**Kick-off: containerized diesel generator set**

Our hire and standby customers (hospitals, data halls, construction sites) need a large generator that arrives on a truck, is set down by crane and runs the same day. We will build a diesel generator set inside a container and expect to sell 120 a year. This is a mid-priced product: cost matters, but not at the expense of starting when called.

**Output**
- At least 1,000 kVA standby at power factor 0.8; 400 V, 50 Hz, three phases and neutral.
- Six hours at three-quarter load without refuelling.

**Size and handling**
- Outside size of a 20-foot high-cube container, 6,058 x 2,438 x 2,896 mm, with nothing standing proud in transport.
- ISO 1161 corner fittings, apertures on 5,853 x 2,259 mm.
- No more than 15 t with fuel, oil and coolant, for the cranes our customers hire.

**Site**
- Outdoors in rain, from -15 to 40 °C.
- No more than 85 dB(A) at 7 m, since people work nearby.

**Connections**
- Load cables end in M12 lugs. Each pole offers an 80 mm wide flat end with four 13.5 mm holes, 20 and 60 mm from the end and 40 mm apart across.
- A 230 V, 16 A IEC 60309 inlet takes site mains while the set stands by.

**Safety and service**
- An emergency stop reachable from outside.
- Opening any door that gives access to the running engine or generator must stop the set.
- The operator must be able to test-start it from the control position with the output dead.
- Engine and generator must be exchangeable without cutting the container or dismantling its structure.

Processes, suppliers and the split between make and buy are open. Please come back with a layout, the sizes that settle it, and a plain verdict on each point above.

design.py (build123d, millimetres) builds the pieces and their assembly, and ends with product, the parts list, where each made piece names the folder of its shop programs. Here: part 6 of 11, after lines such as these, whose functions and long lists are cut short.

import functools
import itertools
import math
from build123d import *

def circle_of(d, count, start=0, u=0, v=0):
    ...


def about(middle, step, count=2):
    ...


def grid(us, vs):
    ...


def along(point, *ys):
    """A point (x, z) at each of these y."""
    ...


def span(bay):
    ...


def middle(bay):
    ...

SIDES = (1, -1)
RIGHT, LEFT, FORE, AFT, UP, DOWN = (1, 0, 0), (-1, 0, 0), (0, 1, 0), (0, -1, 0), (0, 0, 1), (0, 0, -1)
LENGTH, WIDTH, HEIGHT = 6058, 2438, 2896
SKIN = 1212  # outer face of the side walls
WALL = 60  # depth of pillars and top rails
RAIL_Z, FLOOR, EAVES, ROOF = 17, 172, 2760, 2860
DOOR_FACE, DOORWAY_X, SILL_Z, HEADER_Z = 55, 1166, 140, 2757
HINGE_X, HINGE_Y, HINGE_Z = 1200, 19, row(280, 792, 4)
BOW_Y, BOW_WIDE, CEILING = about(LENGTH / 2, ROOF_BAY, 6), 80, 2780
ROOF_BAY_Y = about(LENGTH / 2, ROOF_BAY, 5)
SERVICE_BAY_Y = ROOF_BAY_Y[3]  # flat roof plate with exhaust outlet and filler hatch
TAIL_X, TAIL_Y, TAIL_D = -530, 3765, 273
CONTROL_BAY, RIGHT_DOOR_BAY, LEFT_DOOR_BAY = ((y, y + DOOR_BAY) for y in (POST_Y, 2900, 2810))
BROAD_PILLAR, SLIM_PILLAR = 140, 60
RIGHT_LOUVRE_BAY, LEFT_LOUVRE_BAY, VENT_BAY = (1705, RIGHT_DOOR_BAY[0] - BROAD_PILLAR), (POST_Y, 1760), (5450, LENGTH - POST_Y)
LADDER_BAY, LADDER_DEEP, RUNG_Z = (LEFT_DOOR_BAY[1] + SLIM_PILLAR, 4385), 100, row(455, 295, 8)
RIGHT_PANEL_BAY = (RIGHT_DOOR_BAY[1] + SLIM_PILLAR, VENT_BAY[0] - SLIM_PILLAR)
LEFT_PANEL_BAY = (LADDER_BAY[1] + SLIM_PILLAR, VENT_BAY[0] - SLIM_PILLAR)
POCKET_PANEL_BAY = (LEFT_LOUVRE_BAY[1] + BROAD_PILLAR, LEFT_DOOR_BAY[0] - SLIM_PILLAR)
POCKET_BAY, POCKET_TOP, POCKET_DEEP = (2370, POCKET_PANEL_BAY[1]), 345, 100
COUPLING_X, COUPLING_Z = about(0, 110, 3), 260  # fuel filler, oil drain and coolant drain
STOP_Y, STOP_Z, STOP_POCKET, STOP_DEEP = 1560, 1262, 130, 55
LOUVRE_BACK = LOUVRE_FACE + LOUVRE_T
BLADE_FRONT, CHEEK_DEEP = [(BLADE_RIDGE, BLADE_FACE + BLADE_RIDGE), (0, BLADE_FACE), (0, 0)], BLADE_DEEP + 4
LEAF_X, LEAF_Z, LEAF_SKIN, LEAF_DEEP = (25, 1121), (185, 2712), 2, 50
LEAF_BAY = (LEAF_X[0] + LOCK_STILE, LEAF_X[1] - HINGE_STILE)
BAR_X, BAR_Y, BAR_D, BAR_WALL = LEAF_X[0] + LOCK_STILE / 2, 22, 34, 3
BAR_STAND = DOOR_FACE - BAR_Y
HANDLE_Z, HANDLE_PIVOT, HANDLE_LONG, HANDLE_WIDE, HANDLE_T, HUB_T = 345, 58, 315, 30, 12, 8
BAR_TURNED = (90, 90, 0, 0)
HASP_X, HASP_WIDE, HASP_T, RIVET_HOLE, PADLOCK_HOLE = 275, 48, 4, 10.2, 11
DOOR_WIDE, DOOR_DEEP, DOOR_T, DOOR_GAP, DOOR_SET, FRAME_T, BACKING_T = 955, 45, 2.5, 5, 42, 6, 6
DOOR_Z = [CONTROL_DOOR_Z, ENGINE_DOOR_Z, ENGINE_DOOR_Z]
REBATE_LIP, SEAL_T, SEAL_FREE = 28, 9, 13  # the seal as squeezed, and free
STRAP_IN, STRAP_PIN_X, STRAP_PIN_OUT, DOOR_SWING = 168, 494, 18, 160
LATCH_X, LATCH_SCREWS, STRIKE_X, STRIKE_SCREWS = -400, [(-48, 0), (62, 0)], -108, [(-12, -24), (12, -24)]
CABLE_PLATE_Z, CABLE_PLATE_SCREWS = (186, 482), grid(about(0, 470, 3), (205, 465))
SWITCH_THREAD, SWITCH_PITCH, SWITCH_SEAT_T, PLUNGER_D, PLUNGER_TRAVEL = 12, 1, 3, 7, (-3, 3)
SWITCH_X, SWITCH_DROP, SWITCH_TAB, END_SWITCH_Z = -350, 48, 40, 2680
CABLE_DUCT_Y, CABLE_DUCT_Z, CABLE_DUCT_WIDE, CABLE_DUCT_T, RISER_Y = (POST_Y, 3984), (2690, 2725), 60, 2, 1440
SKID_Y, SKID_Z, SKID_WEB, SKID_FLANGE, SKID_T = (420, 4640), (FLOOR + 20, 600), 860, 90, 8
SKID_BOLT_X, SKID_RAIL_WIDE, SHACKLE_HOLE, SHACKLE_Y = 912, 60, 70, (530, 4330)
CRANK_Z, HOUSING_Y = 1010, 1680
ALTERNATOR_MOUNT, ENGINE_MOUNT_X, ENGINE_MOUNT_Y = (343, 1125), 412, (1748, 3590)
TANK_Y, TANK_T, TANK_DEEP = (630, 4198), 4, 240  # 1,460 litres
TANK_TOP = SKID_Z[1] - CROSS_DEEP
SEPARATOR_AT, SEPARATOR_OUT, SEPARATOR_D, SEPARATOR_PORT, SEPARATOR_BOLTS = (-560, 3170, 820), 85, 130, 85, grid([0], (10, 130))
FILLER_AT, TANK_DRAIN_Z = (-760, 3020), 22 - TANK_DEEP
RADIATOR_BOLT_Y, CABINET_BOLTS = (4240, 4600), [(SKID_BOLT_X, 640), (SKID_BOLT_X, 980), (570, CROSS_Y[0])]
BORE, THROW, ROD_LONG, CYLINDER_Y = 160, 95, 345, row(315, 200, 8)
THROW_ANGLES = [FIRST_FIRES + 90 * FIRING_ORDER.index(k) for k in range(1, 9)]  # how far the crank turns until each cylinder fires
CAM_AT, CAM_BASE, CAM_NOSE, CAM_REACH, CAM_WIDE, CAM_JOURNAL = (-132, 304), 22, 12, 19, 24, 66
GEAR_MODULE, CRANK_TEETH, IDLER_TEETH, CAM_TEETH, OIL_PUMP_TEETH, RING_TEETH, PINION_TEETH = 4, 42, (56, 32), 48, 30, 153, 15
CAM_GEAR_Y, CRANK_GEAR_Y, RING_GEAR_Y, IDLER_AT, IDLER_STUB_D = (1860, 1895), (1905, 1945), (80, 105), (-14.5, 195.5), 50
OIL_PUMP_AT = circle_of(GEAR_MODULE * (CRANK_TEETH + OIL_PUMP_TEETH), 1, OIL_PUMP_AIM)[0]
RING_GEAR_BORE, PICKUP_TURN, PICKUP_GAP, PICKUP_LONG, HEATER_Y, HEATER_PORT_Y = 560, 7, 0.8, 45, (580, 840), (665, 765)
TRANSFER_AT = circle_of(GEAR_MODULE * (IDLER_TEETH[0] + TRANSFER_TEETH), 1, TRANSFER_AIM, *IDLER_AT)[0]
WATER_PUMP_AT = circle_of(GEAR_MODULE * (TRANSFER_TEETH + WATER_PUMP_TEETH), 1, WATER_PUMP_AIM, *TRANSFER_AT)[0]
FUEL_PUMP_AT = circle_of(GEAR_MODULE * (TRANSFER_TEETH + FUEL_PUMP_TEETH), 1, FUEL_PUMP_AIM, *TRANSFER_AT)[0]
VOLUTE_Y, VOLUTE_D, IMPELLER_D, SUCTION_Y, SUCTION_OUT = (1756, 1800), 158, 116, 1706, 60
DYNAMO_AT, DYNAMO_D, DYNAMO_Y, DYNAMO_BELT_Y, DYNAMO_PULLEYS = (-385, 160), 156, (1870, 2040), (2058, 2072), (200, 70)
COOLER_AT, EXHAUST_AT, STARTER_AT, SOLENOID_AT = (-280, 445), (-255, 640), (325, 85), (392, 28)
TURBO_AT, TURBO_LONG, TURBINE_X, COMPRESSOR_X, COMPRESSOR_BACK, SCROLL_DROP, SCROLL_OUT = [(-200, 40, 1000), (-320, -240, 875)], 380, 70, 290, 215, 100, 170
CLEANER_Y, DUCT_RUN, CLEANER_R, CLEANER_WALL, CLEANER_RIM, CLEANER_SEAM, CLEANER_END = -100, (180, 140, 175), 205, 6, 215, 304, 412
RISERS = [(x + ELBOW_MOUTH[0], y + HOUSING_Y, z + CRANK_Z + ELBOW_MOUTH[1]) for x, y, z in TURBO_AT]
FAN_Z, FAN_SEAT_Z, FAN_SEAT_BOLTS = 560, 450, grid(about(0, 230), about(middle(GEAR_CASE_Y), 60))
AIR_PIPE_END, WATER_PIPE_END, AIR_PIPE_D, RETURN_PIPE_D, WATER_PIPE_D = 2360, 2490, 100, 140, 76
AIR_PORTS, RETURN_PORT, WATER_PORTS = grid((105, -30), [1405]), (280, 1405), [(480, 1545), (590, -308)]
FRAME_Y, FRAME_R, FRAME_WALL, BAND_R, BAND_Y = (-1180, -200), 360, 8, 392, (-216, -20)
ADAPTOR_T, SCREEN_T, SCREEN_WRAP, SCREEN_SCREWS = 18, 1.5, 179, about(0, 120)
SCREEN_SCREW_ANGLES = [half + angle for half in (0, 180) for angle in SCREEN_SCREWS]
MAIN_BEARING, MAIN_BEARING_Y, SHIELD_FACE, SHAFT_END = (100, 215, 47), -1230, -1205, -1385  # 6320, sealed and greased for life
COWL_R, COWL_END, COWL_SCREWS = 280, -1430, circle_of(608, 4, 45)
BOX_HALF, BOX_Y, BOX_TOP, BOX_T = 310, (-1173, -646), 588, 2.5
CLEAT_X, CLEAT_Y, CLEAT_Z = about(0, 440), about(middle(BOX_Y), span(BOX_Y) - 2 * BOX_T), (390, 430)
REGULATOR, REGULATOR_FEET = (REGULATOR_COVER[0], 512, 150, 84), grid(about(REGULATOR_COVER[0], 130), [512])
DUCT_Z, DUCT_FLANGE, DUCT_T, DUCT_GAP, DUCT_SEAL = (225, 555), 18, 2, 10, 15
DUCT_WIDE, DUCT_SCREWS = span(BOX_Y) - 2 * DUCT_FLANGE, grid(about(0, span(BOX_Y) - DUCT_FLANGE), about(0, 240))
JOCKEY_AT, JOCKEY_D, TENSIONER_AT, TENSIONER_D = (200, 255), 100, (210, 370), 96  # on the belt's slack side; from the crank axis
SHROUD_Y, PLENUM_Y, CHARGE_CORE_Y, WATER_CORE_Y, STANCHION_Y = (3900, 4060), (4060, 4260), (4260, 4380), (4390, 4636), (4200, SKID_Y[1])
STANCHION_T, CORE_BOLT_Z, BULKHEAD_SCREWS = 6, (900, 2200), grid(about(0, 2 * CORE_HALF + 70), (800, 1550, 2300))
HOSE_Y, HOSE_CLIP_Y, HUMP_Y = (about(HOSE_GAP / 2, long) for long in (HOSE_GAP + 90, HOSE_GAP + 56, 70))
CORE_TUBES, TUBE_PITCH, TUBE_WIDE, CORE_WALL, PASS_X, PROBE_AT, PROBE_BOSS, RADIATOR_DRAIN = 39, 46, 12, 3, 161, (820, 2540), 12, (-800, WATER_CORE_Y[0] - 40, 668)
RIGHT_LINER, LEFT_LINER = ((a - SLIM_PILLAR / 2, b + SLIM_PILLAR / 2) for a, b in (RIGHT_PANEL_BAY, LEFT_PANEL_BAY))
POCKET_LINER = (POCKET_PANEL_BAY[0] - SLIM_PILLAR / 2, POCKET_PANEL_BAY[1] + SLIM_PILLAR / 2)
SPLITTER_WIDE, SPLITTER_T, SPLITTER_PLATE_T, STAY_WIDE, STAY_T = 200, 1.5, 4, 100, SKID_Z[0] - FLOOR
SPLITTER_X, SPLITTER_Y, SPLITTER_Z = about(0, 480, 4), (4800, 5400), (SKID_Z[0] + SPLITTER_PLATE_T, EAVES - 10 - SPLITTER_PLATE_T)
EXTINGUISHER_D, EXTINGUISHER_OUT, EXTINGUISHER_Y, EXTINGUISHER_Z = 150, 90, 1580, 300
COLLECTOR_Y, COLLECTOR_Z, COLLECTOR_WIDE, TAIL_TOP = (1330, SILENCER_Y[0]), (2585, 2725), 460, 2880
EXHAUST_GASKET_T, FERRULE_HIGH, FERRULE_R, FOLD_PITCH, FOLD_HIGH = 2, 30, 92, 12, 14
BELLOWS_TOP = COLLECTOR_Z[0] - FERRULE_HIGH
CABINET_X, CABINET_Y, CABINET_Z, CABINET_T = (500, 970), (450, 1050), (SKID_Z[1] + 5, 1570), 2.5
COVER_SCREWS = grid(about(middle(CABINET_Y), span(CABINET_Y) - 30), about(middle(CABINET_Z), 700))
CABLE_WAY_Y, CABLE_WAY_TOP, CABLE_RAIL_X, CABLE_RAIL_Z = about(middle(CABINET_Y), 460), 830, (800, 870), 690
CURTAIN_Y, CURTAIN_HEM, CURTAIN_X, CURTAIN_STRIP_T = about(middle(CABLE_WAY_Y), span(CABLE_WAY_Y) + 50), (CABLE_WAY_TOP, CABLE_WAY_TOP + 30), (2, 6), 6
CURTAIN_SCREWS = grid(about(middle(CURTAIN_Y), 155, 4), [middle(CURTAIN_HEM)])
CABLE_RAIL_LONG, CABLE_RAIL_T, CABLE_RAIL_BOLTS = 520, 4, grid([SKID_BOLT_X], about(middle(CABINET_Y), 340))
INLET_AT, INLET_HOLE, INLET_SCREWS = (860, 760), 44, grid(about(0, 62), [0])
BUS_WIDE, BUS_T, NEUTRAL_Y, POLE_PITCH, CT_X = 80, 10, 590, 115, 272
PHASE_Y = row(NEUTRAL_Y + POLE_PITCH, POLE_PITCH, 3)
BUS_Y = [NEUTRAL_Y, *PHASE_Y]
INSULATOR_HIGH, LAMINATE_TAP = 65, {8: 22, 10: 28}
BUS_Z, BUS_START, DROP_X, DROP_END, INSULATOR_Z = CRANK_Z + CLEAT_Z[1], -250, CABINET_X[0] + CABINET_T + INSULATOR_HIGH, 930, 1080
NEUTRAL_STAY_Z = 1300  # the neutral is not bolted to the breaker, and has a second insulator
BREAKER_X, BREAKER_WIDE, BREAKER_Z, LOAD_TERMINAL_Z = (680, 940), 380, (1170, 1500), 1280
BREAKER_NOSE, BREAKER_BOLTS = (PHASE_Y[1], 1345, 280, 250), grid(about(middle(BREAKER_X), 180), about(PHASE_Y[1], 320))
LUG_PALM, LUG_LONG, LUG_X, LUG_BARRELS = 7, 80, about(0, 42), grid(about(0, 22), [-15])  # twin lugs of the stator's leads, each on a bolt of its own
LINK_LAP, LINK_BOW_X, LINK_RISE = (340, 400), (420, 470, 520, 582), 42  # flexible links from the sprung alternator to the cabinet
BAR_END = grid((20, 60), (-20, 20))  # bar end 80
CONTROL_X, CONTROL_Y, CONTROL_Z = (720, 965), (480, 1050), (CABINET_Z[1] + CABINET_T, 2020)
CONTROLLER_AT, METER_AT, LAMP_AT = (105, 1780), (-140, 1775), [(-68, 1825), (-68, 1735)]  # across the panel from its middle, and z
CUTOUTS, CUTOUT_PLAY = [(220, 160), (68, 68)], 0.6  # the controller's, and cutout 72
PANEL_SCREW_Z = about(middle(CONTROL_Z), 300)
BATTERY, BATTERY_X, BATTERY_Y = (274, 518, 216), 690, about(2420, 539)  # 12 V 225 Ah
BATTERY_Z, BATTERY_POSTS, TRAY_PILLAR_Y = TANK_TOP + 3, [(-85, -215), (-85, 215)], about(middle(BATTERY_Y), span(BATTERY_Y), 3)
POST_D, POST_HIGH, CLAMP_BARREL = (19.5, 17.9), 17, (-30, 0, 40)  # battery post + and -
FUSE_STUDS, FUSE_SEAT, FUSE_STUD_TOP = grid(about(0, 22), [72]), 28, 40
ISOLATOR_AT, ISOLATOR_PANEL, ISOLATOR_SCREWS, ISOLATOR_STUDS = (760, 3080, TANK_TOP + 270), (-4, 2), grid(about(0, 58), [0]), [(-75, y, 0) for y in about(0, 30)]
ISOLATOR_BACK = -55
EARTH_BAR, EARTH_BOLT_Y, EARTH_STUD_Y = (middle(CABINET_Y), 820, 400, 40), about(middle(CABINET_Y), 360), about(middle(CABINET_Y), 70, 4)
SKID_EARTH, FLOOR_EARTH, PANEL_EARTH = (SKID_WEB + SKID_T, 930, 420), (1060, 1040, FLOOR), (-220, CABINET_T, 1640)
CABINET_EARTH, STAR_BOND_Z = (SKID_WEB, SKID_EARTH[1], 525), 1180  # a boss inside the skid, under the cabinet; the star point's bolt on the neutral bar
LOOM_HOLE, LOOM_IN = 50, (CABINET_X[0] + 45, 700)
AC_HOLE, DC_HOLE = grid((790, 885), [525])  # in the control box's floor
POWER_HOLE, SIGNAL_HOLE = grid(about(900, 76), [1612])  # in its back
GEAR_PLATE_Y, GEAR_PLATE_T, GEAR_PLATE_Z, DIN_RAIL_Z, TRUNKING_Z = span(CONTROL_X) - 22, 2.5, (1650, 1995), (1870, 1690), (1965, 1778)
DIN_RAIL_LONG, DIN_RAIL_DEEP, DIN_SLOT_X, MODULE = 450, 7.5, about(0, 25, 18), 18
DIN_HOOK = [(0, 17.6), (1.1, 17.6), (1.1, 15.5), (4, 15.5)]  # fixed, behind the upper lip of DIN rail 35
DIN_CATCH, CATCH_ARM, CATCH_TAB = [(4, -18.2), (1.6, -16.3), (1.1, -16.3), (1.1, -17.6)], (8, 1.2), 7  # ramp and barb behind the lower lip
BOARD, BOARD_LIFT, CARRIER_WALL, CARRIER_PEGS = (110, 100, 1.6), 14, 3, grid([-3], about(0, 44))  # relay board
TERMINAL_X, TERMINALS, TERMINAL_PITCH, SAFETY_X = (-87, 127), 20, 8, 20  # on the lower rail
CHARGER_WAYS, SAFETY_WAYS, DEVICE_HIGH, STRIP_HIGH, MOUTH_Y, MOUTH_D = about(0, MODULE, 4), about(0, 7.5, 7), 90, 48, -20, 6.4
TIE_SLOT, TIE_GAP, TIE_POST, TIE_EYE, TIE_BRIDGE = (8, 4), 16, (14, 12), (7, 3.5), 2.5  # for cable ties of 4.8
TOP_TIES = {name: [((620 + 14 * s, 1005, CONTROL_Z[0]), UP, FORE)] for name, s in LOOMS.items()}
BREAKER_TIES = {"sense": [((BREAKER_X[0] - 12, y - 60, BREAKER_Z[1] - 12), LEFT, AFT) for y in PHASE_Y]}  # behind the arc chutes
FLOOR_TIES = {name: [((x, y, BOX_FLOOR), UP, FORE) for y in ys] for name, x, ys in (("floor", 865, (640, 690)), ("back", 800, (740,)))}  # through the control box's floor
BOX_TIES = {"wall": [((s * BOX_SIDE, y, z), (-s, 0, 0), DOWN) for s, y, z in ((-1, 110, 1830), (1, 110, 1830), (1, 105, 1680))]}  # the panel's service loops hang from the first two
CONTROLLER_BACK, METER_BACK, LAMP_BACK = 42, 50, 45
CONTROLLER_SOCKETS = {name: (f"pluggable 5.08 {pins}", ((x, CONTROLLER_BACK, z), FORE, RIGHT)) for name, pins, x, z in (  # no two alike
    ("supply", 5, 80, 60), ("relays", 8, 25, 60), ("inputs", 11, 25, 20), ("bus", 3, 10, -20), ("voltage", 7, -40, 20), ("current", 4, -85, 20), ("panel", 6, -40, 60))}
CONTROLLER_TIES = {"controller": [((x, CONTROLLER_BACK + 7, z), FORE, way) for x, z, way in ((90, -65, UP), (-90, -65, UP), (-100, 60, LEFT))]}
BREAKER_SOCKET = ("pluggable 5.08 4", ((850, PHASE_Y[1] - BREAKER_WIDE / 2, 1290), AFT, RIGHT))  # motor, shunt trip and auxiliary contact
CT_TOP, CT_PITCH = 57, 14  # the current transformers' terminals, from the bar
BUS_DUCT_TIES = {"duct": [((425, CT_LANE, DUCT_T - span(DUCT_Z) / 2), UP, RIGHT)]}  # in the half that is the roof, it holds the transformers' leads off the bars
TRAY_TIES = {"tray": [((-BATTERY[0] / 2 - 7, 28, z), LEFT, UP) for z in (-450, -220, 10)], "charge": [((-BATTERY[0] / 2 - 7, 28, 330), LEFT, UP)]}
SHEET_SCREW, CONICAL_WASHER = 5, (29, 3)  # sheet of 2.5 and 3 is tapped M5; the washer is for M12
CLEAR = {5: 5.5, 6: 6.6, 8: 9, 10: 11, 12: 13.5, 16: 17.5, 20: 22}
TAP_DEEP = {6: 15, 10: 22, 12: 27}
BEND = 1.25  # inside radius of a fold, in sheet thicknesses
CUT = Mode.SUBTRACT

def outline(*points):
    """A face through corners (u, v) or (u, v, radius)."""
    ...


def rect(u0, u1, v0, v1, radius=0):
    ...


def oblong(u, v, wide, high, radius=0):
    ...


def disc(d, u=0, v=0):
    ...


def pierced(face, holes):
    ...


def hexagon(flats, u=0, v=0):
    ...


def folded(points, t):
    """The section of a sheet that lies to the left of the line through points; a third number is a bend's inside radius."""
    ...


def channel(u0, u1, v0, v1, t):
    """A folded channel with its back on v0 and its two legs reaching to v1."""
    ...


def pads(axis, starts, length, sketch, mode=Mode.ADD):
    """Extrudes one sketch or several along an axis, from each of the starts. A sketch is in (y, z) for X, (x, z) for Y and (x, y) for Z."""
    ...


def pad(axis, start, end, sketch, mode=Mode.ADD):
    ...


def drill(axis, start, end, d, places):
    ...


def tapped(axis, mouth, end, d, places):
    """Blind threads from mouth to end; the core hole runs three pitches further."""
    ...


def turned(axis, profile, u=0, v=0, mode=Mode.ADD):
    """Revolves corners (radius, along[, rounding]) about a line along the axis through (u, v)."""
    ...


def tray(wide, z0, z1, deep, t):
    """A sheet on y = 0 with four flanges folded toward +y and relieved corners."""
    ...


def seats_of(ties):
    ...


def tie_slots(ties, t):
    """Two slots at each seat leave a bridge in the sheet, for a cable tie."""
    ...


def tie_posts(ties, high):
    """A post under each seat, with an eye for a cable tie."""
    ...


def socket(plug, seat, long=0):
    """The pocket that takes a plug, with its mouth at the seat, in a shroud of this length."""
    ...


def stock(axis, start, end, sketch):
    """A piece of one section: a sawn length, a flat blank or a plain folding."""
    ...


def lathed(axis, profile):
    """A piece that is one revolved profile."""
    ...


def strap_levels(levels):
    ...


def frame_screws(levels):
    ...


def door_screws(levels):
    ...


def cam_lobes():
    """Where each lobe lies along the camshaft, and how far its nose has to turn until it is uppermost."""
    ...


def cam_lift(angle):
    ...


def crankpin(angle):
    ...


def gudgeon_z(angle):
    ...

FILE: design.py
def make_cabinet_top():
    """Its holes leave room round the grommets and ties in the control box's floor."""
    with BuildPart() as top:
        pad("Z", CABINET_Z[1], CONTROL_Z[0], rect(*CABINET_X, *CABINET_Y, 5))
        drill("Z", CABINET_Z[1], CONTROL_Z[0], LOOM_HOLE + 14, [AC_HOLE, DC_HOLE])
        pad("Z", CABINET_Z[1], CONTROL_Z[0], [oblong(seat.origin.X, seat.origin.Y, 26, 14, 3) for seat in seats_of(FLOOR_TIES)], CUT)
        tie_slots(TOP_TIES, CABINET_T)
    return top.part

def make_cabinet_cover():
    """The way for the load cables is open at its foot, so that the cover comes off with them in place."""
    y, z, wide, high = BREAKER_NOSE
    with BuildPart() as cover:
        pad("X", 0, 2, pierced(rect(*CABINET_Y, *CABINET_Z, 4), [oblong(y, z, wide + 4, high + 4, 3), *(disc(CLEAR[SHEET_SCREW], *p) for p in COVER_SCREWS)]))
        pad("X", 0, 2, rect(*CABLE_WAY_Y, SKID_Z[0], CABLE_WAY_TOP, 15), CUT)
        drill("X", 0, 2, CLEAR[SHEET_SCREW], CURTAIN_SCREWS)
    return cover.part


def make_cable_curtain():
    """It hangs from its hem, and the load cables push its fingers aside."""
    with BuildPart() as curtain:
        pad("X", *CURTAIN_X, rect(*CURTAIN_Y, CABINET_Z[0], CURTAIN_HEM[1], 5))
        pad("X", *CURTAIN_X, [rect(*about(y, 3), CABINET_Z[0], CABLE_WAY_TOP - 10) for y in about(middle(CABLE_WAY_Y), 55, 9)], CUT)
        drill("X", *CURTAIN_X, CLEAR[SHEET_SCREW], CURTAIN_SCREWS)
    return curtain.part


def make_curtain_strip():
    """Four screws from behind the cover draw it onto the curtain's hem."""
    return stock("X", CURTAIN_X[1], CURTAIN_X[1] + CURTAIN_STRIP_T, pierced(rect(*CURTAIN_Y, *CURTAIN_HEM, 5), [disc(SHEET_SCREW, *p) for p in CURTAIN_SCREWS]))


def make_cable_rail():
    """The load cables are cleated to its slots, so that their weight and pull stay off the bars. It is bolted on once the bars are in."""
    (edge, web), y, t, foot = CABLE_RAIL_X, middle(CABINET_Y), CABLE_RAIL_T, CABINET_Z[0]
    with BuildPart() as rail:
        pad("Y", *about(y, CABLE_RAIL_LONG), folded([(edge, CABLE_RAIL_Z - t), (web, CABLE_RAIL_Z - t), (web, foot), (SKID_BOLT_X + 20, foot)], t))
        pad("Z", CABLE_RAIL_Z - t, CABLE_RAIL_Z, [oblong(edge + 25, at, CLEAR[10], 35, CLEAR[10] / 2) for at in about(y, 50, 10)], CUT)
        drill("Z", foot, foot + t, CLEAR[8], CABLE_RAIL_BOLTS)
        drill("Z", foot, foot + t, 24, CABINET_BOLTS[:2])  # round their heads
    return rail.part


def make_mains_inlet():
    """CEE 16 3 plug, IEC 60309, with its key and earth pin at the bottom; z = 0 is the face of the panel."""
    with BuildPart() as inlet:
        pad("Z", 0, 6, oblong(0, 0, 78, 62, 12))
        turned("Z", [(0, -28), (INLET_HOLE / 2 - 0.5, -28), (INLET_HOLE / 2 - 0.5, 0), (21.75, 0), (21.75, 50), (18.95, 50), (18.95, 13), (0, 13)])
        pad("Z", 6, 50, rect(-3, 3, -24.75, -20))
        pad("Z", 13, 49.5, [disc(d, *p) for d, p in zip((7, 5, 5), circle_of(17.5, 3, -90))])
        drill("Z", 0, 6, CLEAR[SHEET_SCREW], INLET_SCREWS)
    return inlet.part


def make_breaker_shelf():
    with BuildPart() as shelf:
        pad("Y", CABINET_Y[0] + CABINET_T, CABINET_Y[1] - CABINET_T, channel(*BREAKER_X, BREAKER_Z[0], BREAKER_Z[0] - 40, 4))
        drill("Z", BREAKER_Z[0] - 4, BREAKER_Z[0], CLEAR[10], BREAKER_BOLTS)
    return shelf.part


def make_bus_duct():
    """One of two like halves: a wall with its flange, and the floor or roof."""
    y, z, x0, x1, t = DUCT_WIDE / 2, span(DUCT_Z) / 2, BOX_HALF, CABINET_X[0] - DUCT_GAP, DUCT_T
    relief = (BEND + 1) * t + 0.5
    with BuildPart() as duct:
        pad("X", x0 + relief, x1, folded([(t - y, -z), (y, -z), (y, z)], t))
        pad("Z", relief - z, z, folded([(x0, y + DUCT_FLANGE), (x0, y - t), (x1, y - t)], t))
        pad("Z", -z, t - z, rect(x0, x0 + relief, t - y, y - relief))
        drill("X", x0, x0 + t, CLEAR[SHEET_SCREW], DUCT_SCREWS)
        tie_slots(BUS_DUCT_TIES, t)
    return duct.part


def make_duct_seal():
    """The duct moves with the alternator, and its rim bears on this."""
    outer, inner = (oblong(middle(BOX_Y), middle(DUCT_Z), DUCT_WIDE + more, span(DUCT_Z) + more) for more in (10, -20))
    return stock("X", CABINET_X[0] - DUCT_SEAL, CABINET_X[0], pierced(outer, [inner]))


def terminal_holes(ys):
    return [(BREAKER_X[0] - 2 - u, y + v) for y in ys for u, v in BAR_END]


def make_breaker():
    x0, x1 = BREAKER_X
    y, z, wide, high = BREAKER_NOSE
    with BuildPart() as breaker:
        pad("X", x0, x1, rect(*about(y, BREAKER_WIDE), *BREAKER_Z, 6))
        pad("X", x1, x1 + 42, oblong(*BREAKER_NOSE, 6))
        pad("X", x1 + 42, x1 + 47, [disc(28, y - 10, z + 40), disc(28, y + 40, z + 40), oblong(y - 90, z, 60, 190, 4), oblong(y + 105, z, 22, 200, 6)])
        pad("Z", BREAKER_Z[1] - 12, BREAKER_Z[1], [oblong(x0 + 100, pole, 130, 80, 4) for pole in PHASE_Y], CUT)  # vents of the arc chutes
        for level in (BUS_Z - 20, LOAD_TERMINAL_Z):
            pad("Z", level, level + 20, [rect(x0 - 82, x0, *about(pole, BUS_WIDE)) for pole in PHASE_Y])
        drill("Z", LOAD_TERMINAL_Z, BUS_Z, 12, terminal_holes(PHASE_Y))
        drill("Z", BREAKER_Z[0], BREAKER_Z[0] + 20, 10, BREAKER_BOLTS)
        socket(*BREAKER_SOCKET)
        tie_posts(BREAKER_TIES, 12)
    return breaker.part


def make_bus_cleat():
    with BuildPart() as cleat:
        pad("Y", *CLEAT_Y, rect(-20, 20, *CLEAT_Z))
        tapped("Z", CLEAT_Z[1], CLEAT_Z[1] - LAMINATE_TAP[10], 10, [(0, y - HOUSING_Y) for y in BUS_Y])
        for y, way in zip(CLEAT_Y, SIDES):
            tapped("Y", y, y + way * LAMINATE_TAP[8], 8, [(0, middle(CLEAT_Z))])
    return cleat.part


def make_phase_bar():
    with BuildPart() as bar:
        pad("Z", BUS_Z, BUS_Z + BUS_T, rect(BUS_START, LINK_LAP[1], *about(0, BUS_WIDE)))
        drill("Z", BUS_Z, BUS_Z + BUS_T, CLEAR[10], grid(CLEAT_X, [0]))
        drill("Z", BUS_Z, BUS_Z + BUS_T, CLEAR[12], grid(LUG_X, [0]))
    return bar.part


def make_flexible_link():
    """A pack of copper foils with solid ends; its bow lets the set move on its mounts."""
    levels = (BUS_T, BUS_T, LINK_RISE, LINK_RISE, 0, 0)
    with BuildPart() as link:
        pad("Y", *about(0, BUS_WIDE), folded([(x, BUS_Z + z, 30) for x, z in zip((LINK_LAP[0], *LINK_BOW_X, BREAKER_X[0] - 2), levels)], BUS_T))
        drill("Z", BUS_Z, BUS_Z + BUS_T, CLEAR[12], terminal_holes([0]))
    return link.part


def drop_bar(level, *supports, bonded=False):
    with BuildPart() as bar:
        pad("Y", *about(0, BUS_WIDE), folded([(BREAKER_X[0] - 2, level), (DROP_X, level), (DROP_X, DROP_END)], BUS_T))
        drill("Z", level - BUS_T, level, CLEAR[12], terminal_holes([0]))
        drill("X", DROP_X, DROP_X + BUS_T, CLEAR[12], [(v, DROP_END + u) for u, v in BAR_END])
        drill("X", DROP_X, DROP_X + BUS_T, CLEAR[8], grid([0], supports))
        if bonded:
            drill("X", DROP_X, DROP_X + BUS_T, 10, [(0, STAR_BOND_Z)])
    return bar.part


def make_neutral_bar():
    return drop_bar(BUS_Z, INSULATOR_Z, NEUTRAL_STAY_Z, bonded=True)


def make_load_bar():
    return drop_bar(LOAD_TERMINAL_Z, INSULATOR_Z)


def bus_insulator_outside():
    return [(r, (k + end) * INSULATOR_HIGH / 5) for k, r in enumerate((22, 16, 22, 16, 22)) for end in (0, 1)]


def make_bus_insulator():
    with BuildPart() as insulator:
        turned("X", [(0, 0), *bus_insulator_outside(), (0, INSULATOR_HIGH)])
        for x, way in zip((0, INSULATOR_HIGH), SIDES):
            tapped("X", x, x + way * LAMINATE_TAP[8], 8, [(0, 0)])
    return insulator.part


def make_current_transformer():
    with BuildPart() as transformer:
        pad("X", -25, 25, pierced(oblong(0, BUS_T / 2, 110, 84, 10), [rect(*about(0, BUS_WIDE + 1), -1, BUS_T)]))  # CT window for a bar 80x10
        pad("Z", CT_TOP - 10, CT_TOP, oblong(0, 0, 32, 16, 2))
        drill("Z", CT_TOP - 8, CT_TOP, 9, grid(about(0, CT_PITCH), [0]))
    return transformer.part


def make_earth_bar():
    return stock("X", 0, BUS_T, pierced(oblong(*EARTH_BAR), [disc(10, y, EARTH_BAR[1]) for y in EARTH_BOLT_Y + EARTH_STUD_Y]))


def make_grommet(grip):
    r = LOOM_HOLE / 2
    return lathed("Z", [(r - 4, -3), (r + 2, -3), (r + 2, 0), (r, 0), (r, grip), (r + 5, grip), (r + 5, grip + 3), (r - 4, grip + 3)])


# The control box is drawn like a wall piece: x across its panel, y into it.
def make_control_box():
    with BuildPart() as box:
        tray(span(CONTROL_Y), *CONTROL_Z, span(CONTROL_X), 2)
        drill("X", -span(CONTROL_Y), span(CONTROL_Y), CLEAR[SHEET_SCREW], grid([span(CONTROL_X) - 16], PANEL_SCREW_Z))
        drill("Z", CONTROL_Z[0], CONTROL_Z[0] + 2, LOOM_HOLE, [(middle(CONTROL_Y) - y, x - CONTROL_X[0]) for x, y in (AC_HOLE, DC_HOLE)])
        drill("Y", 0, 2, LOOM_HOLE, [(middle(CONTROL_Y) - y, z) for y, z in (POWER_HOLE, SIGNAL_HOLE)])
        tie_slots({name: [((middle(CONTROL_Y) - y, x - CONTROL_X[0], z), UP, RIGHT) for (x, y, z), _, _ in seats] for name, seats in FLOOR_TIES.items()} | BOX_TIES, 2)
    return box.part


def make_control_panel():
    with BuildPart() as panel:
        tray(span(CONTROL_Y) - 4 - CUTOUT_PLAY, CONTROL_Z[0] + 2.5, CONTROL_Z[1] - 2.5, 28, CABINET_T)
        pad("Y", 0, CABINET_T, [oblong(*CONTROLLER_AT, *CUTOUTS[0]), oblong(*METER_AT, *CUTOUTS[1]), *(disc(22.5, *p) for p in LAMP_AT)], CUT)  # 22 mm holes
        drill("X", -span(CONTROL_Y), span(CONTROL_Y), SHEET_SCREW, grid([16], PANEL_SCREW_Z))
    return panel.part


def make_controller():
    with BuildPart() as controller:
        pad("Y", -9, 0, oblong(0, 0, 245, 184, 10))
        pad("Y", 0, CONTROLLER_BACK, oblong(0, 0, *(v - CUTOUT_PLAY for v in CUTOUTS[0])))
        pad("Y", -9, -7, oblong(0, 30, 110, 60, 3), CUT)
        pad("Y", -11, -9, [disc(20, x, -58) for x in about(0, 40, 5)] + [disc(14, *p) for p in circle_of(40, 4, 0, -88, 30)])
        for plug, seat in CONTROLLER_SOCKETS.values():
            socket(plug, seat)
        tie_posts(CONTROLLER_TIES, 9)
    return controller.part


def make_fuel_gauge():
    with BuildPart() as gauge:
        pad("Y", -6, 0, oblong(0, 0, 72, 72, 3))
        pad("Y", 0, METER_BACK, oblong(0, 0, *(v - CUTOUT_PLAY for v in CUTOUTS[1])))
        drill("Y", METER_BACK - 6, METER_BACK, 4, grid(about(0, TERMINAL_PITCH), [0]))
    return gauge.part


def make_panel_clip(wide, high):
    """A frame that grips an instrument's case; its two screws bear on the back of the panel."""
    with BuildPart() as clip:
        pad("Y", 22, 32, pierced(oblong(0, 0, wide + 20, high + 6, 3), [oblong(0, 0, wide - CUTOUT_PLAY, high - CUTOUT_PLAY)]))
        pad("Y", CABINET_T, 44, [disc(4, x) for x in about(0, wide + 10)])
    return clip.part


def make_panel_lamp():
    with BuildPart() as lamp:
        turned("Y", [(0, -14), (14.5, -14, 5), (14.5, 0), (11.1, 0), (11.1, LAMP_BACK), (0, LAMP_BACK)])
        drill("Y", LAMP_BACK - 6, LAMP_BACK, 4, grid(about(0, TERMINAL_PITCH), [0]))
    return lamp.part


def make_gear_plate():
    with BuildPart() as plate:
        pad("Z", *GEAR_PLATE_Z, channel(*about(0, DIN_RAIL_LONG + 50), GEAR_PLATE_Y, span(CONTROL_X) - 2, GEAR_PLATE_T))
        drill("Y", GEAR_PLATE_Y, GEAR_PLATE_Y + GEAR_PLATE_T, SHEET_SCREW, grid(DIN_SLOT_X[::17], DIN_RAIL_Z))
    return plate.part


def make_din_rail():
    """DIN rail 35 x 7.5; y = 0 is the front of its lips."""
    half = [(DIN_RAIL_DEEP, 13.5), (1, 13.5), (1, 17.5), (0, 17.5), (0, 12.5), (DIN_RAIL_DEEP - 1, 12.5)]
    with BuildPart() as rail:
        pad("X", *about(0, DIN_RAIL_LONG), outline(*half, *((y, -z) for y, z in half[::-1])))
        pad("Y", 0, DIN_RAIL_DEEP, [oblong(x, 0, 15, 5.3, 2.65) for x in DIN_SLOT_X], CUT)
    return rail.part


def din_foot(wide, high, upper, lower):
    """Extrudes a section whose two halves begin at the foot. The catch springs on a thin arm, and a screwdriver draws it back by its tab."""
    (long, thick), top, end = CATCH_ARM, DIN_CATCH[-1][1], -high / 2 - CATCH_TAB
    arm = [(-1, top - 3), (-long, top - 3), (-long, top - thick), (2.5, top - thick), (2.5, end), (4, end), *DIN_CATCH, (-long, top), (-long, top + 1), (0, top + 1)]
    pad("X", *about(0, wide), outline(*DIN_HOOK, *upper, *((y, -z) for y, z in lower[::-1]), *arm))
    pad("Y", 2.5, 4, oblong(0, end + CATCH_TAB / 2, 7, 2.5), CUT)


def rail_case(wide, high, shoulder, nose, ways):
    """A case on a DIN foot, with a terminal and its screw above and below at each of the ways."""
    half = [(-shoulder, high / 2), *[(-shoulder, 22.5), (-nose, 22.5)] * (nose > shoulder)]
    din_foot(wide - 0.2, high, [(4, high / 2), *half], [(-1, high / 2), *half])
    pads("Z", (-high / 2, high / 2 - 6), 6, [oblong(x, MOUTH_Y, MOUTH_D, MOUTH_D) for x in ways], CUT)
    drill("Y", -shoulder, 6 - shoulder, 5, grid(ways, about(0, high - 16)))


def make_miniature_breaker(poles):
    with BuildPart() as breaker:
        rail_case(poles * MODULE, DEVICE_HIGH, 44, 66, about(0, MODULE, poles))
        pad("X", *about(0, poles * MODULE - 6), outline((-66, -4), (-76, 8), (-73, 12), (-66, 9)))
    return breaker.part


def make_relay_board():
    """Four fused relays, for the starter, the lift pump, the engine control unit and the breaker's motor."""
    return stock("Z", 0, BOARD[2], oblong(0, 0, *BOARD[:2]))


def carrier_end():
    return rect(-BOARD_LIFT - 4, -0.5, *about(0, BOARD[1] + 2 * CARRIER_WALL))


def make_board_carrier():
    """A trough on a DIN foot; the board slides into its two grooves."""
    (x0, x1), edge, face = about(0, BOARD[0] + 0.2), BOARD[1] / 2, -BOARD_LIFT - BOARD[2] - 0.1
    groove = [(-BOARD_LIFT - 4, edge - 1.2), (face, edge - 1.2), (face, edge + 0.1), (-BOARD_LIFT, edge + 0.1), (-BOARD_LIFT, edge - 1.2), (-2 * CARRIER_WALL, edge - 1.2)]
    half = [(-CARRIER_WALL, 30), (-CARRIER_WALL, edge + CARRIER_WALL), (-BOARD_LIFT - 4, edge + CARRIER_WALL), *groove, (-2 * CARRIER_WALL, 24), (-CATCH_ARM[0] - 2, 24)]
    with BuildPart() as carrier:
        din_foot(x1 - x0, BOARD[1] + 2 * CARRIER_WALL, [(4, 26), *half], [(-1, 26), *half])
        pad("X", x0 - CARRIER_WALL, x0, carrier_end())
        drill("X", x1 - 10, x1, 3, CARRIER_PEGS)
    return carrier.part


def make_carrier_end():
    with BuildPart() as end:
        pad("X", 0, CARRIER_WALL, carrier_end())
        pad("X", -8, 0, [disc(3.06, *p) for p in CARRIER_PEGS])
    return end.part


def make_rail_unit(modules, ways):
    with BuildPart() as unit:
        rail_case(modules * MODULE, DEVICE_HIGH, 44, 62, ways)
        pad("Y", -62, -58, [oblong(x, 0, 3, 34) for x in about(0, 8, 2 * modules - 2)], CUT)
    return unit.part


def make_terminal_strip(ways):
    with BuildPart() as strip:
        rail_case(ways * TERMINAL_PITCH, STRIP_HIGH, 40, 40, about(0, TERMINAL_PITCH, ways))
    return strip.part


def make_trunking():
    with BuildPart() as trunking:
        pad("X", *about(0, DIN_RAIL_LONG), pierced(rect(-60, 0, -20, 20), [rect(-58.5, -1.5, -18.5, 18.5)]))
        pad("Z", -20, 20, [oblong(x, -31, 12, 42) for x in about(0, MODULE, 23)], CUT)
    return trunking.part


def make_battery_tray():
    with BuildPart() as holder:
        tray(BATTERY[0] + 14, *about(0, span(BATTERY_Y) + BATTERY[1] + 80), 50, 3)
        tie_slots(TRAY_TIES, 3)
    return holder.part


def battery_post(d, foot):
    return [(0, foot), (d / 2, foot), ((d - POST_HIGH / 9) / 2, foot + POST_HIGH), (0, foot + POST_HIGH)]


def make_post_clamp(d, fused=False):
    x, y, top = CLAMP_BARREL
    with BuildPart() as clamp:
        pad("Z", 1, POST_HIGH - 1, [disc(32), rect(x, 30, -8, 8)])
        pad("Z", 1, top, disc(24, x, y))
        pad("Z", 0, POST_HIGH, rect(0, 30, -1.5, 1.5), CUT)
        turned("Z", battery_post(d, 0), mode=CUT)
        pad("Y", -16, 8, disc(6, 22, POST_HIGH / 2))
        pads("Y", (-13, 8), 5, hexagon(10, 22, POST_HIGH / 2))
        if fused:
            pad("Z", 1, FUSE_SEAT, rect(-22, 22, 14, 86, 10))
            pad("Z", FUSE_SEAT, FUSE_STUD_TOP, [hexagon(10, *p) for p in FUSE_STUDS])
    return clamp.part


def make_isolator_bracket():
    foot = TANK_TOP - ISOLATOR_AT[2]
    with BuildPart() as bracket:
        pad("Y", -50, 50, folded([(-70, foot), (ISOLATOR_PANEL[1], foot), (ISOLATOR_PANEL[1], 50)], span(ISOLATOR_PANEL)))
        pad("X", *ISOLATOR_PANEL, [disc(26), *(disc(CLEAR[6], *p) for p in ISOLATOR_SCREWS)], CUT)
    return bracket.part


def make_battery_isolator():
    with BuildPart() as isolator:
        pad("X", -18, -4, oblong(0, 0, 76, 60, 14))
        turned("X", [(0, ISOLATOR_BACK), (29, ISOLATOR_BACK, 4), (29, -4), (12.5, -4), (12.5, 16), (6.05, 16), (6.05, 0.2), (8.2, 0.2), (8.2, -4.2), (0, -4.2)])
        pad("X", ISOLATOR_STUDS[0][0], ISOLATOR_BACK, [disc(12, y, z) for _, y, z in ISOLATOR_STUDS])
        pad("X", ISOLATOR_BACK - 14, ISOLATOR_BACK - 4, [hexagon(18, y, z) for _, y, z in ISOLATOR_STUDS])
        drill("X", -16, -4, 6, ISOLATOR_SCREWS)
    return isolator.part


def make_isolator_key():
    with BuildPart() as key:
        pad("X", -4, 20, disc(12))
        pad("X", -4, 0, disc(16))  # keeps it captive
        pad("X", 16.2, 44, oblong(0, 12, 16, 70, 6))
    return key.part


def make_battery():
    with BuildPart() as battery:
        pad("Z", 0, BATTERY[2], oblong(0, 0, *BATTERY[:2], 10))
        for (x, y), d in zip(BATTERY_POSTS, POST_D):
            turned("Z", battery_post(d, BATTERY[2]), x, y)
        pad("Z", BATTERY[2], BATTERY[2] + 5, [disc(28, 70, y) for y in about(0, 78, 6)])
    return battery.part


def make_tray_pillar():
    with BuildPart() as post:
        pad("Z", 0, BATTERY[2], disc(20))
        tapped("Z", BATTERY[2], BATTERY[2] - TAP_DEEP[10], 10, [(0, 0)])
    return post.part


def make_battery_strap():
    return stock("Z", 0, 6, pierced(rect(-20, 20, TRAY_PILLAR_Y[0] - 20, TRAY_PILLAR_Y[-1] + 20, 5), [disc(CLEAR[10], 0, y) for y in TRAY_PILLAR_Y]))


# ---------------------------------------------------------------- places
HERE = Location()
HEADS = {RIGHT: Rot(0, 90, 0), LEFT: Rot(0, -90, 0), FORE: Rot(-90, 0, 0), AFT: Rot(90, 0, 0), UP: HERE, DOWN: Rot(180, 0, 0)}
ROOMS = {}  # piece: the box that each of its copies takes up
NAMES = {}  # piece, or one use of a piece: its copies


def heads(way, points, frames=(HERE,)):
    """Places of screws that bear at points with their heads toward way, in each of frames."""
    return [frame * Pos(*point) * HEADS[way] for frame in frames for point in points]


def within(frames, *places):
    return [frame * place for frame in frames for place in places]


def copies(name, piece, places):
    box = piece.bounding_box()
    corners = [Pos(*corner) for corner in itertools.product(*zip(box.min, box.max))]
    ROOMS[name] = [[(min(v), max(v)) for v in zip(*((place * corner).position for corner in corners))] for place in places]
    NAMES[name] = [f"{name}-{k + 1}" for k in range(len(places))]
    return [place * piece for place in places]


def shared(name, piece, uses):
    """The copies of a piece that has several uses, each with its places."""
    placed = copies(name, piece, sum(uses.values(), []))
    names = iter(NAMES[name])
    NAMES.update({use: [next(names) for _ in places] for use, places in uses.items()})
    return placed


def wall(side, y):
    return Pos(side * SKIN, y, 0) * Rot(0, 0, 90 * side)


def bay(side, ends):
    return wall(side, middle(ends))


HALF_TURN = Rot(0, 0, 180)
ENDS = [HERE, Pos(0, LENGTH, 0) * HALF_TURN]
WALLS = [wall(s, LENGTH / 2) for s in SIDES]
VENTS = [bay(s, VENT_BAY) for s in SIDES]
DOOR_BAYS = [bay(1, CONTROL_BAY), bay(1, RIGHT_DOOR_BAY), bay(-1, LEFT_DOOR_BAY)]
RIGHT_LOUVRE, LEFT_LOUVRE, LADDER = bay(1, RIGHT_LOUVRE_BAY), bay(-1, LEFT_LOUVRE_BAY), bay(-1, LADDER_BAY)
BROAD_PILLARS = [wall(1, RIGHT_LOUVRE_BAY[1] + BROAD_PILLAR / 2), wall(-1, LEFT_LOUVRE_BAY[1] + BROAD_PILLAR / 2)]
SLIM_PILLARS = [wall(side, before[1] + SLIM_PILLAR / 2) for side, before in
                ((1, RIGHT_DOOR_BAY), (1, RIGHT_PANEL_BAY), (-1, POCKET_PANEL_BAY), (-1, LEFT_DOOR_BAY), (-1, LADDER_BAY), (-1, LEFT_PANEL_BAY))]
STOP_SEAT = wall(1, STOP_Y) * Pos(0, STOP_DEEP, STOP_Z)
POCKET_BACK = bay(-1, POCKET_BAY) * Pos(0, POCKET_DEEP, 0)

LOUVRES = [(RIGHT_LOUVRE * Pos(0, LOUVRE_BACK, 0), span(RIGHT_LOUVRE_BAY)), (LEFT_LOUVRE * Pos(0, LOUVRE_BACK, 0), span(LEFT_LOUVRE_BAY))]
RIGHT_SEAT, LEFT_SEAT = (seat for seat, _ in LOUVRES)
LEAVES = [(end * Pos(0, DOOR_FACE, 0), hand) for end in ENDS for hand in SIDES]  # the cooling air leaves through a second pair at the far end
LEAF_NAMES = ["near right", "near left", "far left", "far right"]


def on_leaves(xs, y, zs, turn=None, count=4):
    """Places on all four leaves, or on the near two; on a left-hand leaf x is mirrored and the piece turned over about the axis named."""
    over = {None: HERE, "Y": Rot(0, 180, 0), "Z": HALF_TURN}[turn]
    return [face * Pos(hand * x, y, z) * (over if hand < 0 else HERE) for face, hand in LEAVES[:count] for x in xs for z in zs]


BARS = [place * Rot(0, 0, -hand * turn) for place, (_, hand), turn in zip(on_leaves([BAR_X], -BAR_STAND, [0], "Z"), LEAVES, BAR_TURNED)]
HASPS = on_leaves([HASP_X], 0, [0])
HANDLES = [bar * Pos(HANDLE_PIVOT, 0, HANDLE_Z) * Rot(0, 90, 0) for bar in BARS]
KNUCKLES = on_leaves([HINGE_X], HINGE_Y - DOOR_FACE, HINGE_Z)
DOORS = [place * Pos(0, DOOR_SET, 0) for place in DOOR_BAYS]
DOOR_NAMES = ["control door", "right engine door", "left engine door"]
STRAPS = [door * Pos(STRAP_PIN_X, 0, z) for door, levels in zip(DOORS, DOOR_Z) for z in strap_levels(levels)]
LATCHES = [door * Pos(LATCH_X, 0, middle(levels)) for door, levels in zip(DOORS, DOOR_Z)]
UPRIGHT_REBATES = [door * Pos(0, 0, middle(levels)) * Rot(0, turn, 0) * Pos(DOOR_WIDE / 2 + DOOR_GAP, 0, 0) for door, levels in zip(DOORS, DOOR_Z) for turn in (0, 180)]
CROSS_REBATES = [door * Pos(0, 0, middle(levels)) * Rot(0, turn, 0) * Pos(span(levels) / 2 + DOOR_GAP, 0, 0) for door, levels in zip(DOORS, DOOR_Z) for turn in (90, 270)]
STOP = STOP_SEAT * Pos(0, -2, 0) * HEADS[AFT]
END_SWITCH = LEAVES[0][0] * Pos(BAR_X, LEAF_SKIN + LEAF_DEEP + SEAL_T + SWITCH_SEAT_T, END_SWITCH_Z)
SWITCHES = within([*(door * Pos(SWITCH_X, DOOR_DEEP + SEAL_T + SWITCH_SEAT_T, top + DOOR_GAP - SWITCH_DROP) for door, (_, top) in zip(DOORS, DOOR_Z)), END_SWITCH * Rot(0, 90, 0)], HEADS[AFT])
DUCT_LANE, ACROSS = SKIN - WALL - CABLE_DUCT_WIDE / 2, Rot(0, 0, 90)
TIE_RAILS = {
    "Riser rail": [wall(1, RISER_Y - TIE_GAP / 2) * Pos(0, 3, z) * HALF_TURN * HEADS[AFT] for z in (1160, 2170)],
    "Header rail": [Pos(580, 260, ROOF) * ACROSS * Rot(0, 180, 0)],
    "Lamp rail": [Pos(60, ROOF_BAY_Y[1], CEILING - 1) * Rot(0, 180, 0)],
    "Ceiling rail": [Pos(s * 530, 4130, CEILING - 1) * ACROSS * Rot(0, 180, 0) for s in SIDES],
    "Ladder rail": [wall(-1, LADDER_BAY[0] + 50) * Pos(0, LADDER_DEEP, 2200) * HALF_TURN * HEADS[AFT]],
    "Tank rail": [Pos(0, 2230, TANK_TOP) * ACROSS, Pos(-420, 2850, TANK_TOP)]}

ENGINE = Pos(0, HOUSING_Y, CRANK_Z)
TANK = Pos(0, 0, TANK_TOP)
VALVES = {"Service": heads(AFT, [(x, -3, COUPLING_Z) for x in COUPLING_X], [POCKET_BACK]), "Tank": heads(AFT, [(0, TANK_Y[0], TANK_DRAIN_Z)], [TANK])}
SPLITTER_PADS = {"Splitter stay": [bay(s, SPLITTER_Y) * Pos(0, SKIN - SKID_BOLT_X, SPLITTER_Z[1] + SPLITTER_PLATE_T + STAY_T) for s in SIDES],
                 "Splitter rest": [Pos(s * (SPLITTER_X[2] + SPLITTER_WIDE / 2), middle(SPLITTER_Y), SKID_Z[0]) * Rot(0, 0, 90 * s) for s in SIDES]}

LEAF_MESHES = {"Inlet mesh": on_leaves([middle(LEAF_BAY)], LEAF_SKIN, [0], count=2), "Outlet grille": on_leaves([middle(LEAF_BAY)], LEAF_SKIN - CHEEK_DEEP, [0])[2:]}
VALVE_NAMES = ["coolant drain", "fuel filler", "oil drain", "tank drain"]
SEPARATOR = Pos(*SEPARATOR_AT) * Rot(0, 0, 90)
PEDESTALS = [Pos(s * ENGINE_MOUNT_X, y, 0) for s in SIDES for y in ENGINE_MOUNT_Y]
MOUNTS = within(PEDESTALS + [Pos(s * ALTERNATOR_MOUNT[0], ALTERNATOR_MOUNT[1], 0) for s in SIDES], Pos(0, 0, SKID_Z[1]))
CYLINDERS = [ENGINE * Pos(0, y, 0) for y in CYLINDER_Y]
RODS = [place * Pos(x, 0, z) * Rot(0, -math.degrees(math.asin(x / ROD_LONG)), 0) for place, (x, z) in zip(CYLINDERS, map(crankpin, THROW_ANGLES))]
PISTONS = [place * Pos(0, 0, gudgeon_z(angle)) for place, angle in zip(CYLINDERS, THROW_ANGLES)]
CAMSHAFT, IDLER, OIL_PUMP, TRANSFER = (ENGINE * Pos(x, 0, z) for x, z in (CAM_AT, IDLER_AT, OIL_PUMP_AT, TRANSFER_AT))
WATER_PUMP, FUEL_PUMP, DYNAMO, STARTER = (ENGINE * Pos(x, 0, z) for x, z in (WATER_PUMP_AT, FUEL_PUMP_AT, DYNAMO_AT, STARTER_AT))
OIL_PINION = OIL_PUMP * Pos(0, 0, -GEAR_MODULE * PINION_TEETH)
VALVE_LINES = [(ENGINE * Pos(0, y, 0), round(cam_lift(angle), 3)) for y, angle in cam_lobes()]
SPRING_SEATS = [(state, [line for line, lift in VALVE_LINES if lift == state]) for state in sorted({lift for _, lift in VALVE_LINES})]  # shut, then open, from the least lift to the greatest
PICKUP = ENGINE * Rot(0, PICKUP_TURN, 0) * Pos(0, middle(RING_GEAR_Y), 0)
TURBOS = [ENGINE * Pos(*at) for at in TURBO_AT]
AIR_DUCTS = [turbo * Pos(TURBO_LONG, 0, 0) * Rot(turn, 0, 0) for turbo, turn in zip(TURBOS, (180, 0))]
CLEANERS = within(AIR_DUCTS, Pos(DUCT_RUN[0], DUCT_RUN[1], -DUCT_RUN[2]))
RETURN_RUN = [(RETURN_PORT[0], 1650, 780), (RETURN_PORT[0], 1650, RETURN_PORT[1]), (RETURN_PORT[0], AIR_PIPE_END, RETURN_PORT[1])]
TOP_WATER_RUN = [(148, 1905, 715), *((WATER_PORTS[0][0], y, z) for y, z in ((1905, 715), (1905, WATER_PORTS[0][1]), (WATER_PIPE_END, WATER_PORTS[0][1])))]
BOTTOM_WATER_RUN = [*((x, SUCTION_Y, WATER_PUMP_AT[1]) for x in (WATER_PUMP_AT[0] + SUCTION_OUT, WATER_PORTS[1][0])), *along(WATER_PORTS[1], SUCTION_Y, WATER_PIPE_END)]


def on_axis(way, y, points):
    return heads(way, [(x, y, z) for x, z in points], [ENGINE])


def round_axis(angles):
    return [ENGINE * Rot(0, angle, 0) for angle in angles]


SCREEN_SCREW_PLACES = heads(RIGHT, [(BAND_R + SCREEN_T, middle(BAND_Y), 0)], round_axis(SCREEN_SCREW_ANGLES))

FAN = ENGINE * Pos(0, 0, FAN_Z)
JOCKEY = ENGINE * Pos(JOCKEY_AT[0], 0, JOCKEY_AT[1])
SHROUD = Pos(0, 0, CRANK_Z + FAN_Z)
OVER = Rot(0, 180, 0)
CHARGE_HOSES, RETURN_HOSES, WATER_HOSES = ([ENGINE * Pos(x, y, z) for x, z in ports] for y, ports in ((AIR_PIPE_END, AIR_PORTS), (AIR_PIPE_END, [RETURN_PORT]), (WATER_PIPE_END, WATER_PORTS)))
HOSE_CLIPS = [Pos(0, y, 0) * Rot(0, 45, 0) for y in HOSE_CLIP_Y]
COOLANT_PROBE = Pos(PROBE_AT[0], WATER_CORE_Y[0] - PROBE_BOSS, PROBE_AT[1]) * Rot(0, 0, -90)
SILENCER = Pos(TAIL_X, 0, 0)
RAIN_CAP = Pos(TAIL_X, TAIL_Y, TAIL_TOP)
ELBOW_ENDS = [Pos(*at) for at in RISERS]
BELLOWS = within(ELBOW_ENDS, Pos(0, 0, EXHAUST_GASKET_T))
FERRULES = [Pos(x, y, BELLOWS_TOP) * Rot(0, 0, 90) for x, y, _ in RISERS]
BATTENS = [wall(side, y) for side, ends in ((1, RIGHT_LINER), (-1, LEFT_LINER), (-1, POCKET_LINER)) for y in ends]
PLAIN_BAYS = [Pos(0, y, 0) for y in ROOF_BAY_Y if y != SERVICE_BAY_Y]
HOLDER = wall(1, EXTINGUISHER_Y) * Pos(0, 3, EXTINGUISHER_Z)

PANEL = Pos(CONTROL_X[1], middle(CONTROL_Y), 0) * Rot(0, 0, 90)
BUS_DUCTS = within([ENGINE * Pos(0, middle(BOX_Y), middle(DUCT_Z))], HERE, HEADS[DOWN])
CONTROL_BOX = PANEL * Pos(0, span(CONTROL_X), 0) * HALF_TURN
INSTRUMENTS = [PANEL * Pos(x, 0, z) for x, z in (CONTROLLER_AT, METER_AT)]
BATTERIES = [Pos(BATTERY_X, y, BATTERY_Z) for y in BATTERY_Y]
LUGS = [Pos(x, y, BUS_Z) * (HERE if x > 0 else HALF_TURN) for y, x in grid(BUS_Y, LUG_X)]
POSTS = [[battery * Pos(x, y, BATTERY[2]) for battery in BATTERIES] for x, y in BATTERY_POSTS]
ISOLATOR, BATTERY_TRAY = Pos(*ISOLATOR_AT), Pos(BATTERY_X, middle(BATTERY_Y), TANK_TOP) * Rot(90, 0, 0)
MAINS_INLET = Pos(INLET_AT[0], CABINET_Y[0], INLET_AT[1]) * HEADS[AFT]
EARTH_BOLTS = heads(RIGHT, [(CABINET_X[0] + CABINET_T + BUS_T, y, EARTH_BAR[1]) for y in EARTH_STUD_Y[:3]])  # the fourth way is for the load's earth
EARTH_BOSSES = [Pos(*SKID_EARTH) * HEADS[RIGHT], Pos(*FLOOR_EARTH), Pos(*CABINET_EARTH) * HEADS[LEFT]]
PANEL_STUD, STAR_BOND = PANEL * Pos(*PANEL_EARTH) * HEADS[FORE], Pos(DROP_X + BUS_T, NEUTRAL_Y, STAR_BOND_Z) * HEADS[RIGHT]
DIN_RAILS = [PANEL * Pos(0, GEAR_PLATE_Y - DIN_RAIL_DEEP, z) for z in DIN_RAIL_Z]


def on_rail(k, *xs):
    return [DIN_RAILS[k] * Pos(x, 0, 0) for x in xs]


# Where each size of fastener goes
BUTTON_SCREWS = {
    "Frame screw": [door * Pos(x, -6, z) * HEADS[AFT] for door, levels in zip(DOORS, DOOR_Z) for x, z in frame_screws(levels)],
    "Cable plate screw": heads(AFT, [(x, -3, z) for x, z in CABLE_PLATE_SCREWS], DOORS[:1]),
    "Screen screw": SCREEN_SCREW_PLACES,
    "Cowl screw": on_axis(AFT, SHIELD_FACE - 3, COWL_SCREWS),
    "Regulator foot screw": on_axis(FORE, BOX_Y[1] + BOX_T, REGULATOR_FEET),
    "Bulkhead screw": heads(FORE, [(x, STANCHION_Y[1] + 2, z) for x, z in BULKHEAD_SCREWS]),
    "Door screw": [door * Pos(x, -6, z) * HEADS[AFT] for door, levels in zip(DOORS, DOOR_Z) for x, z in door_screws(levels)],
    "Isolator screw": heads(RIGHT, [(ISOLATOR_PANEL[1], y, z) for y, z in ISOLATOR_SCREWS], [ISOLATOR])}
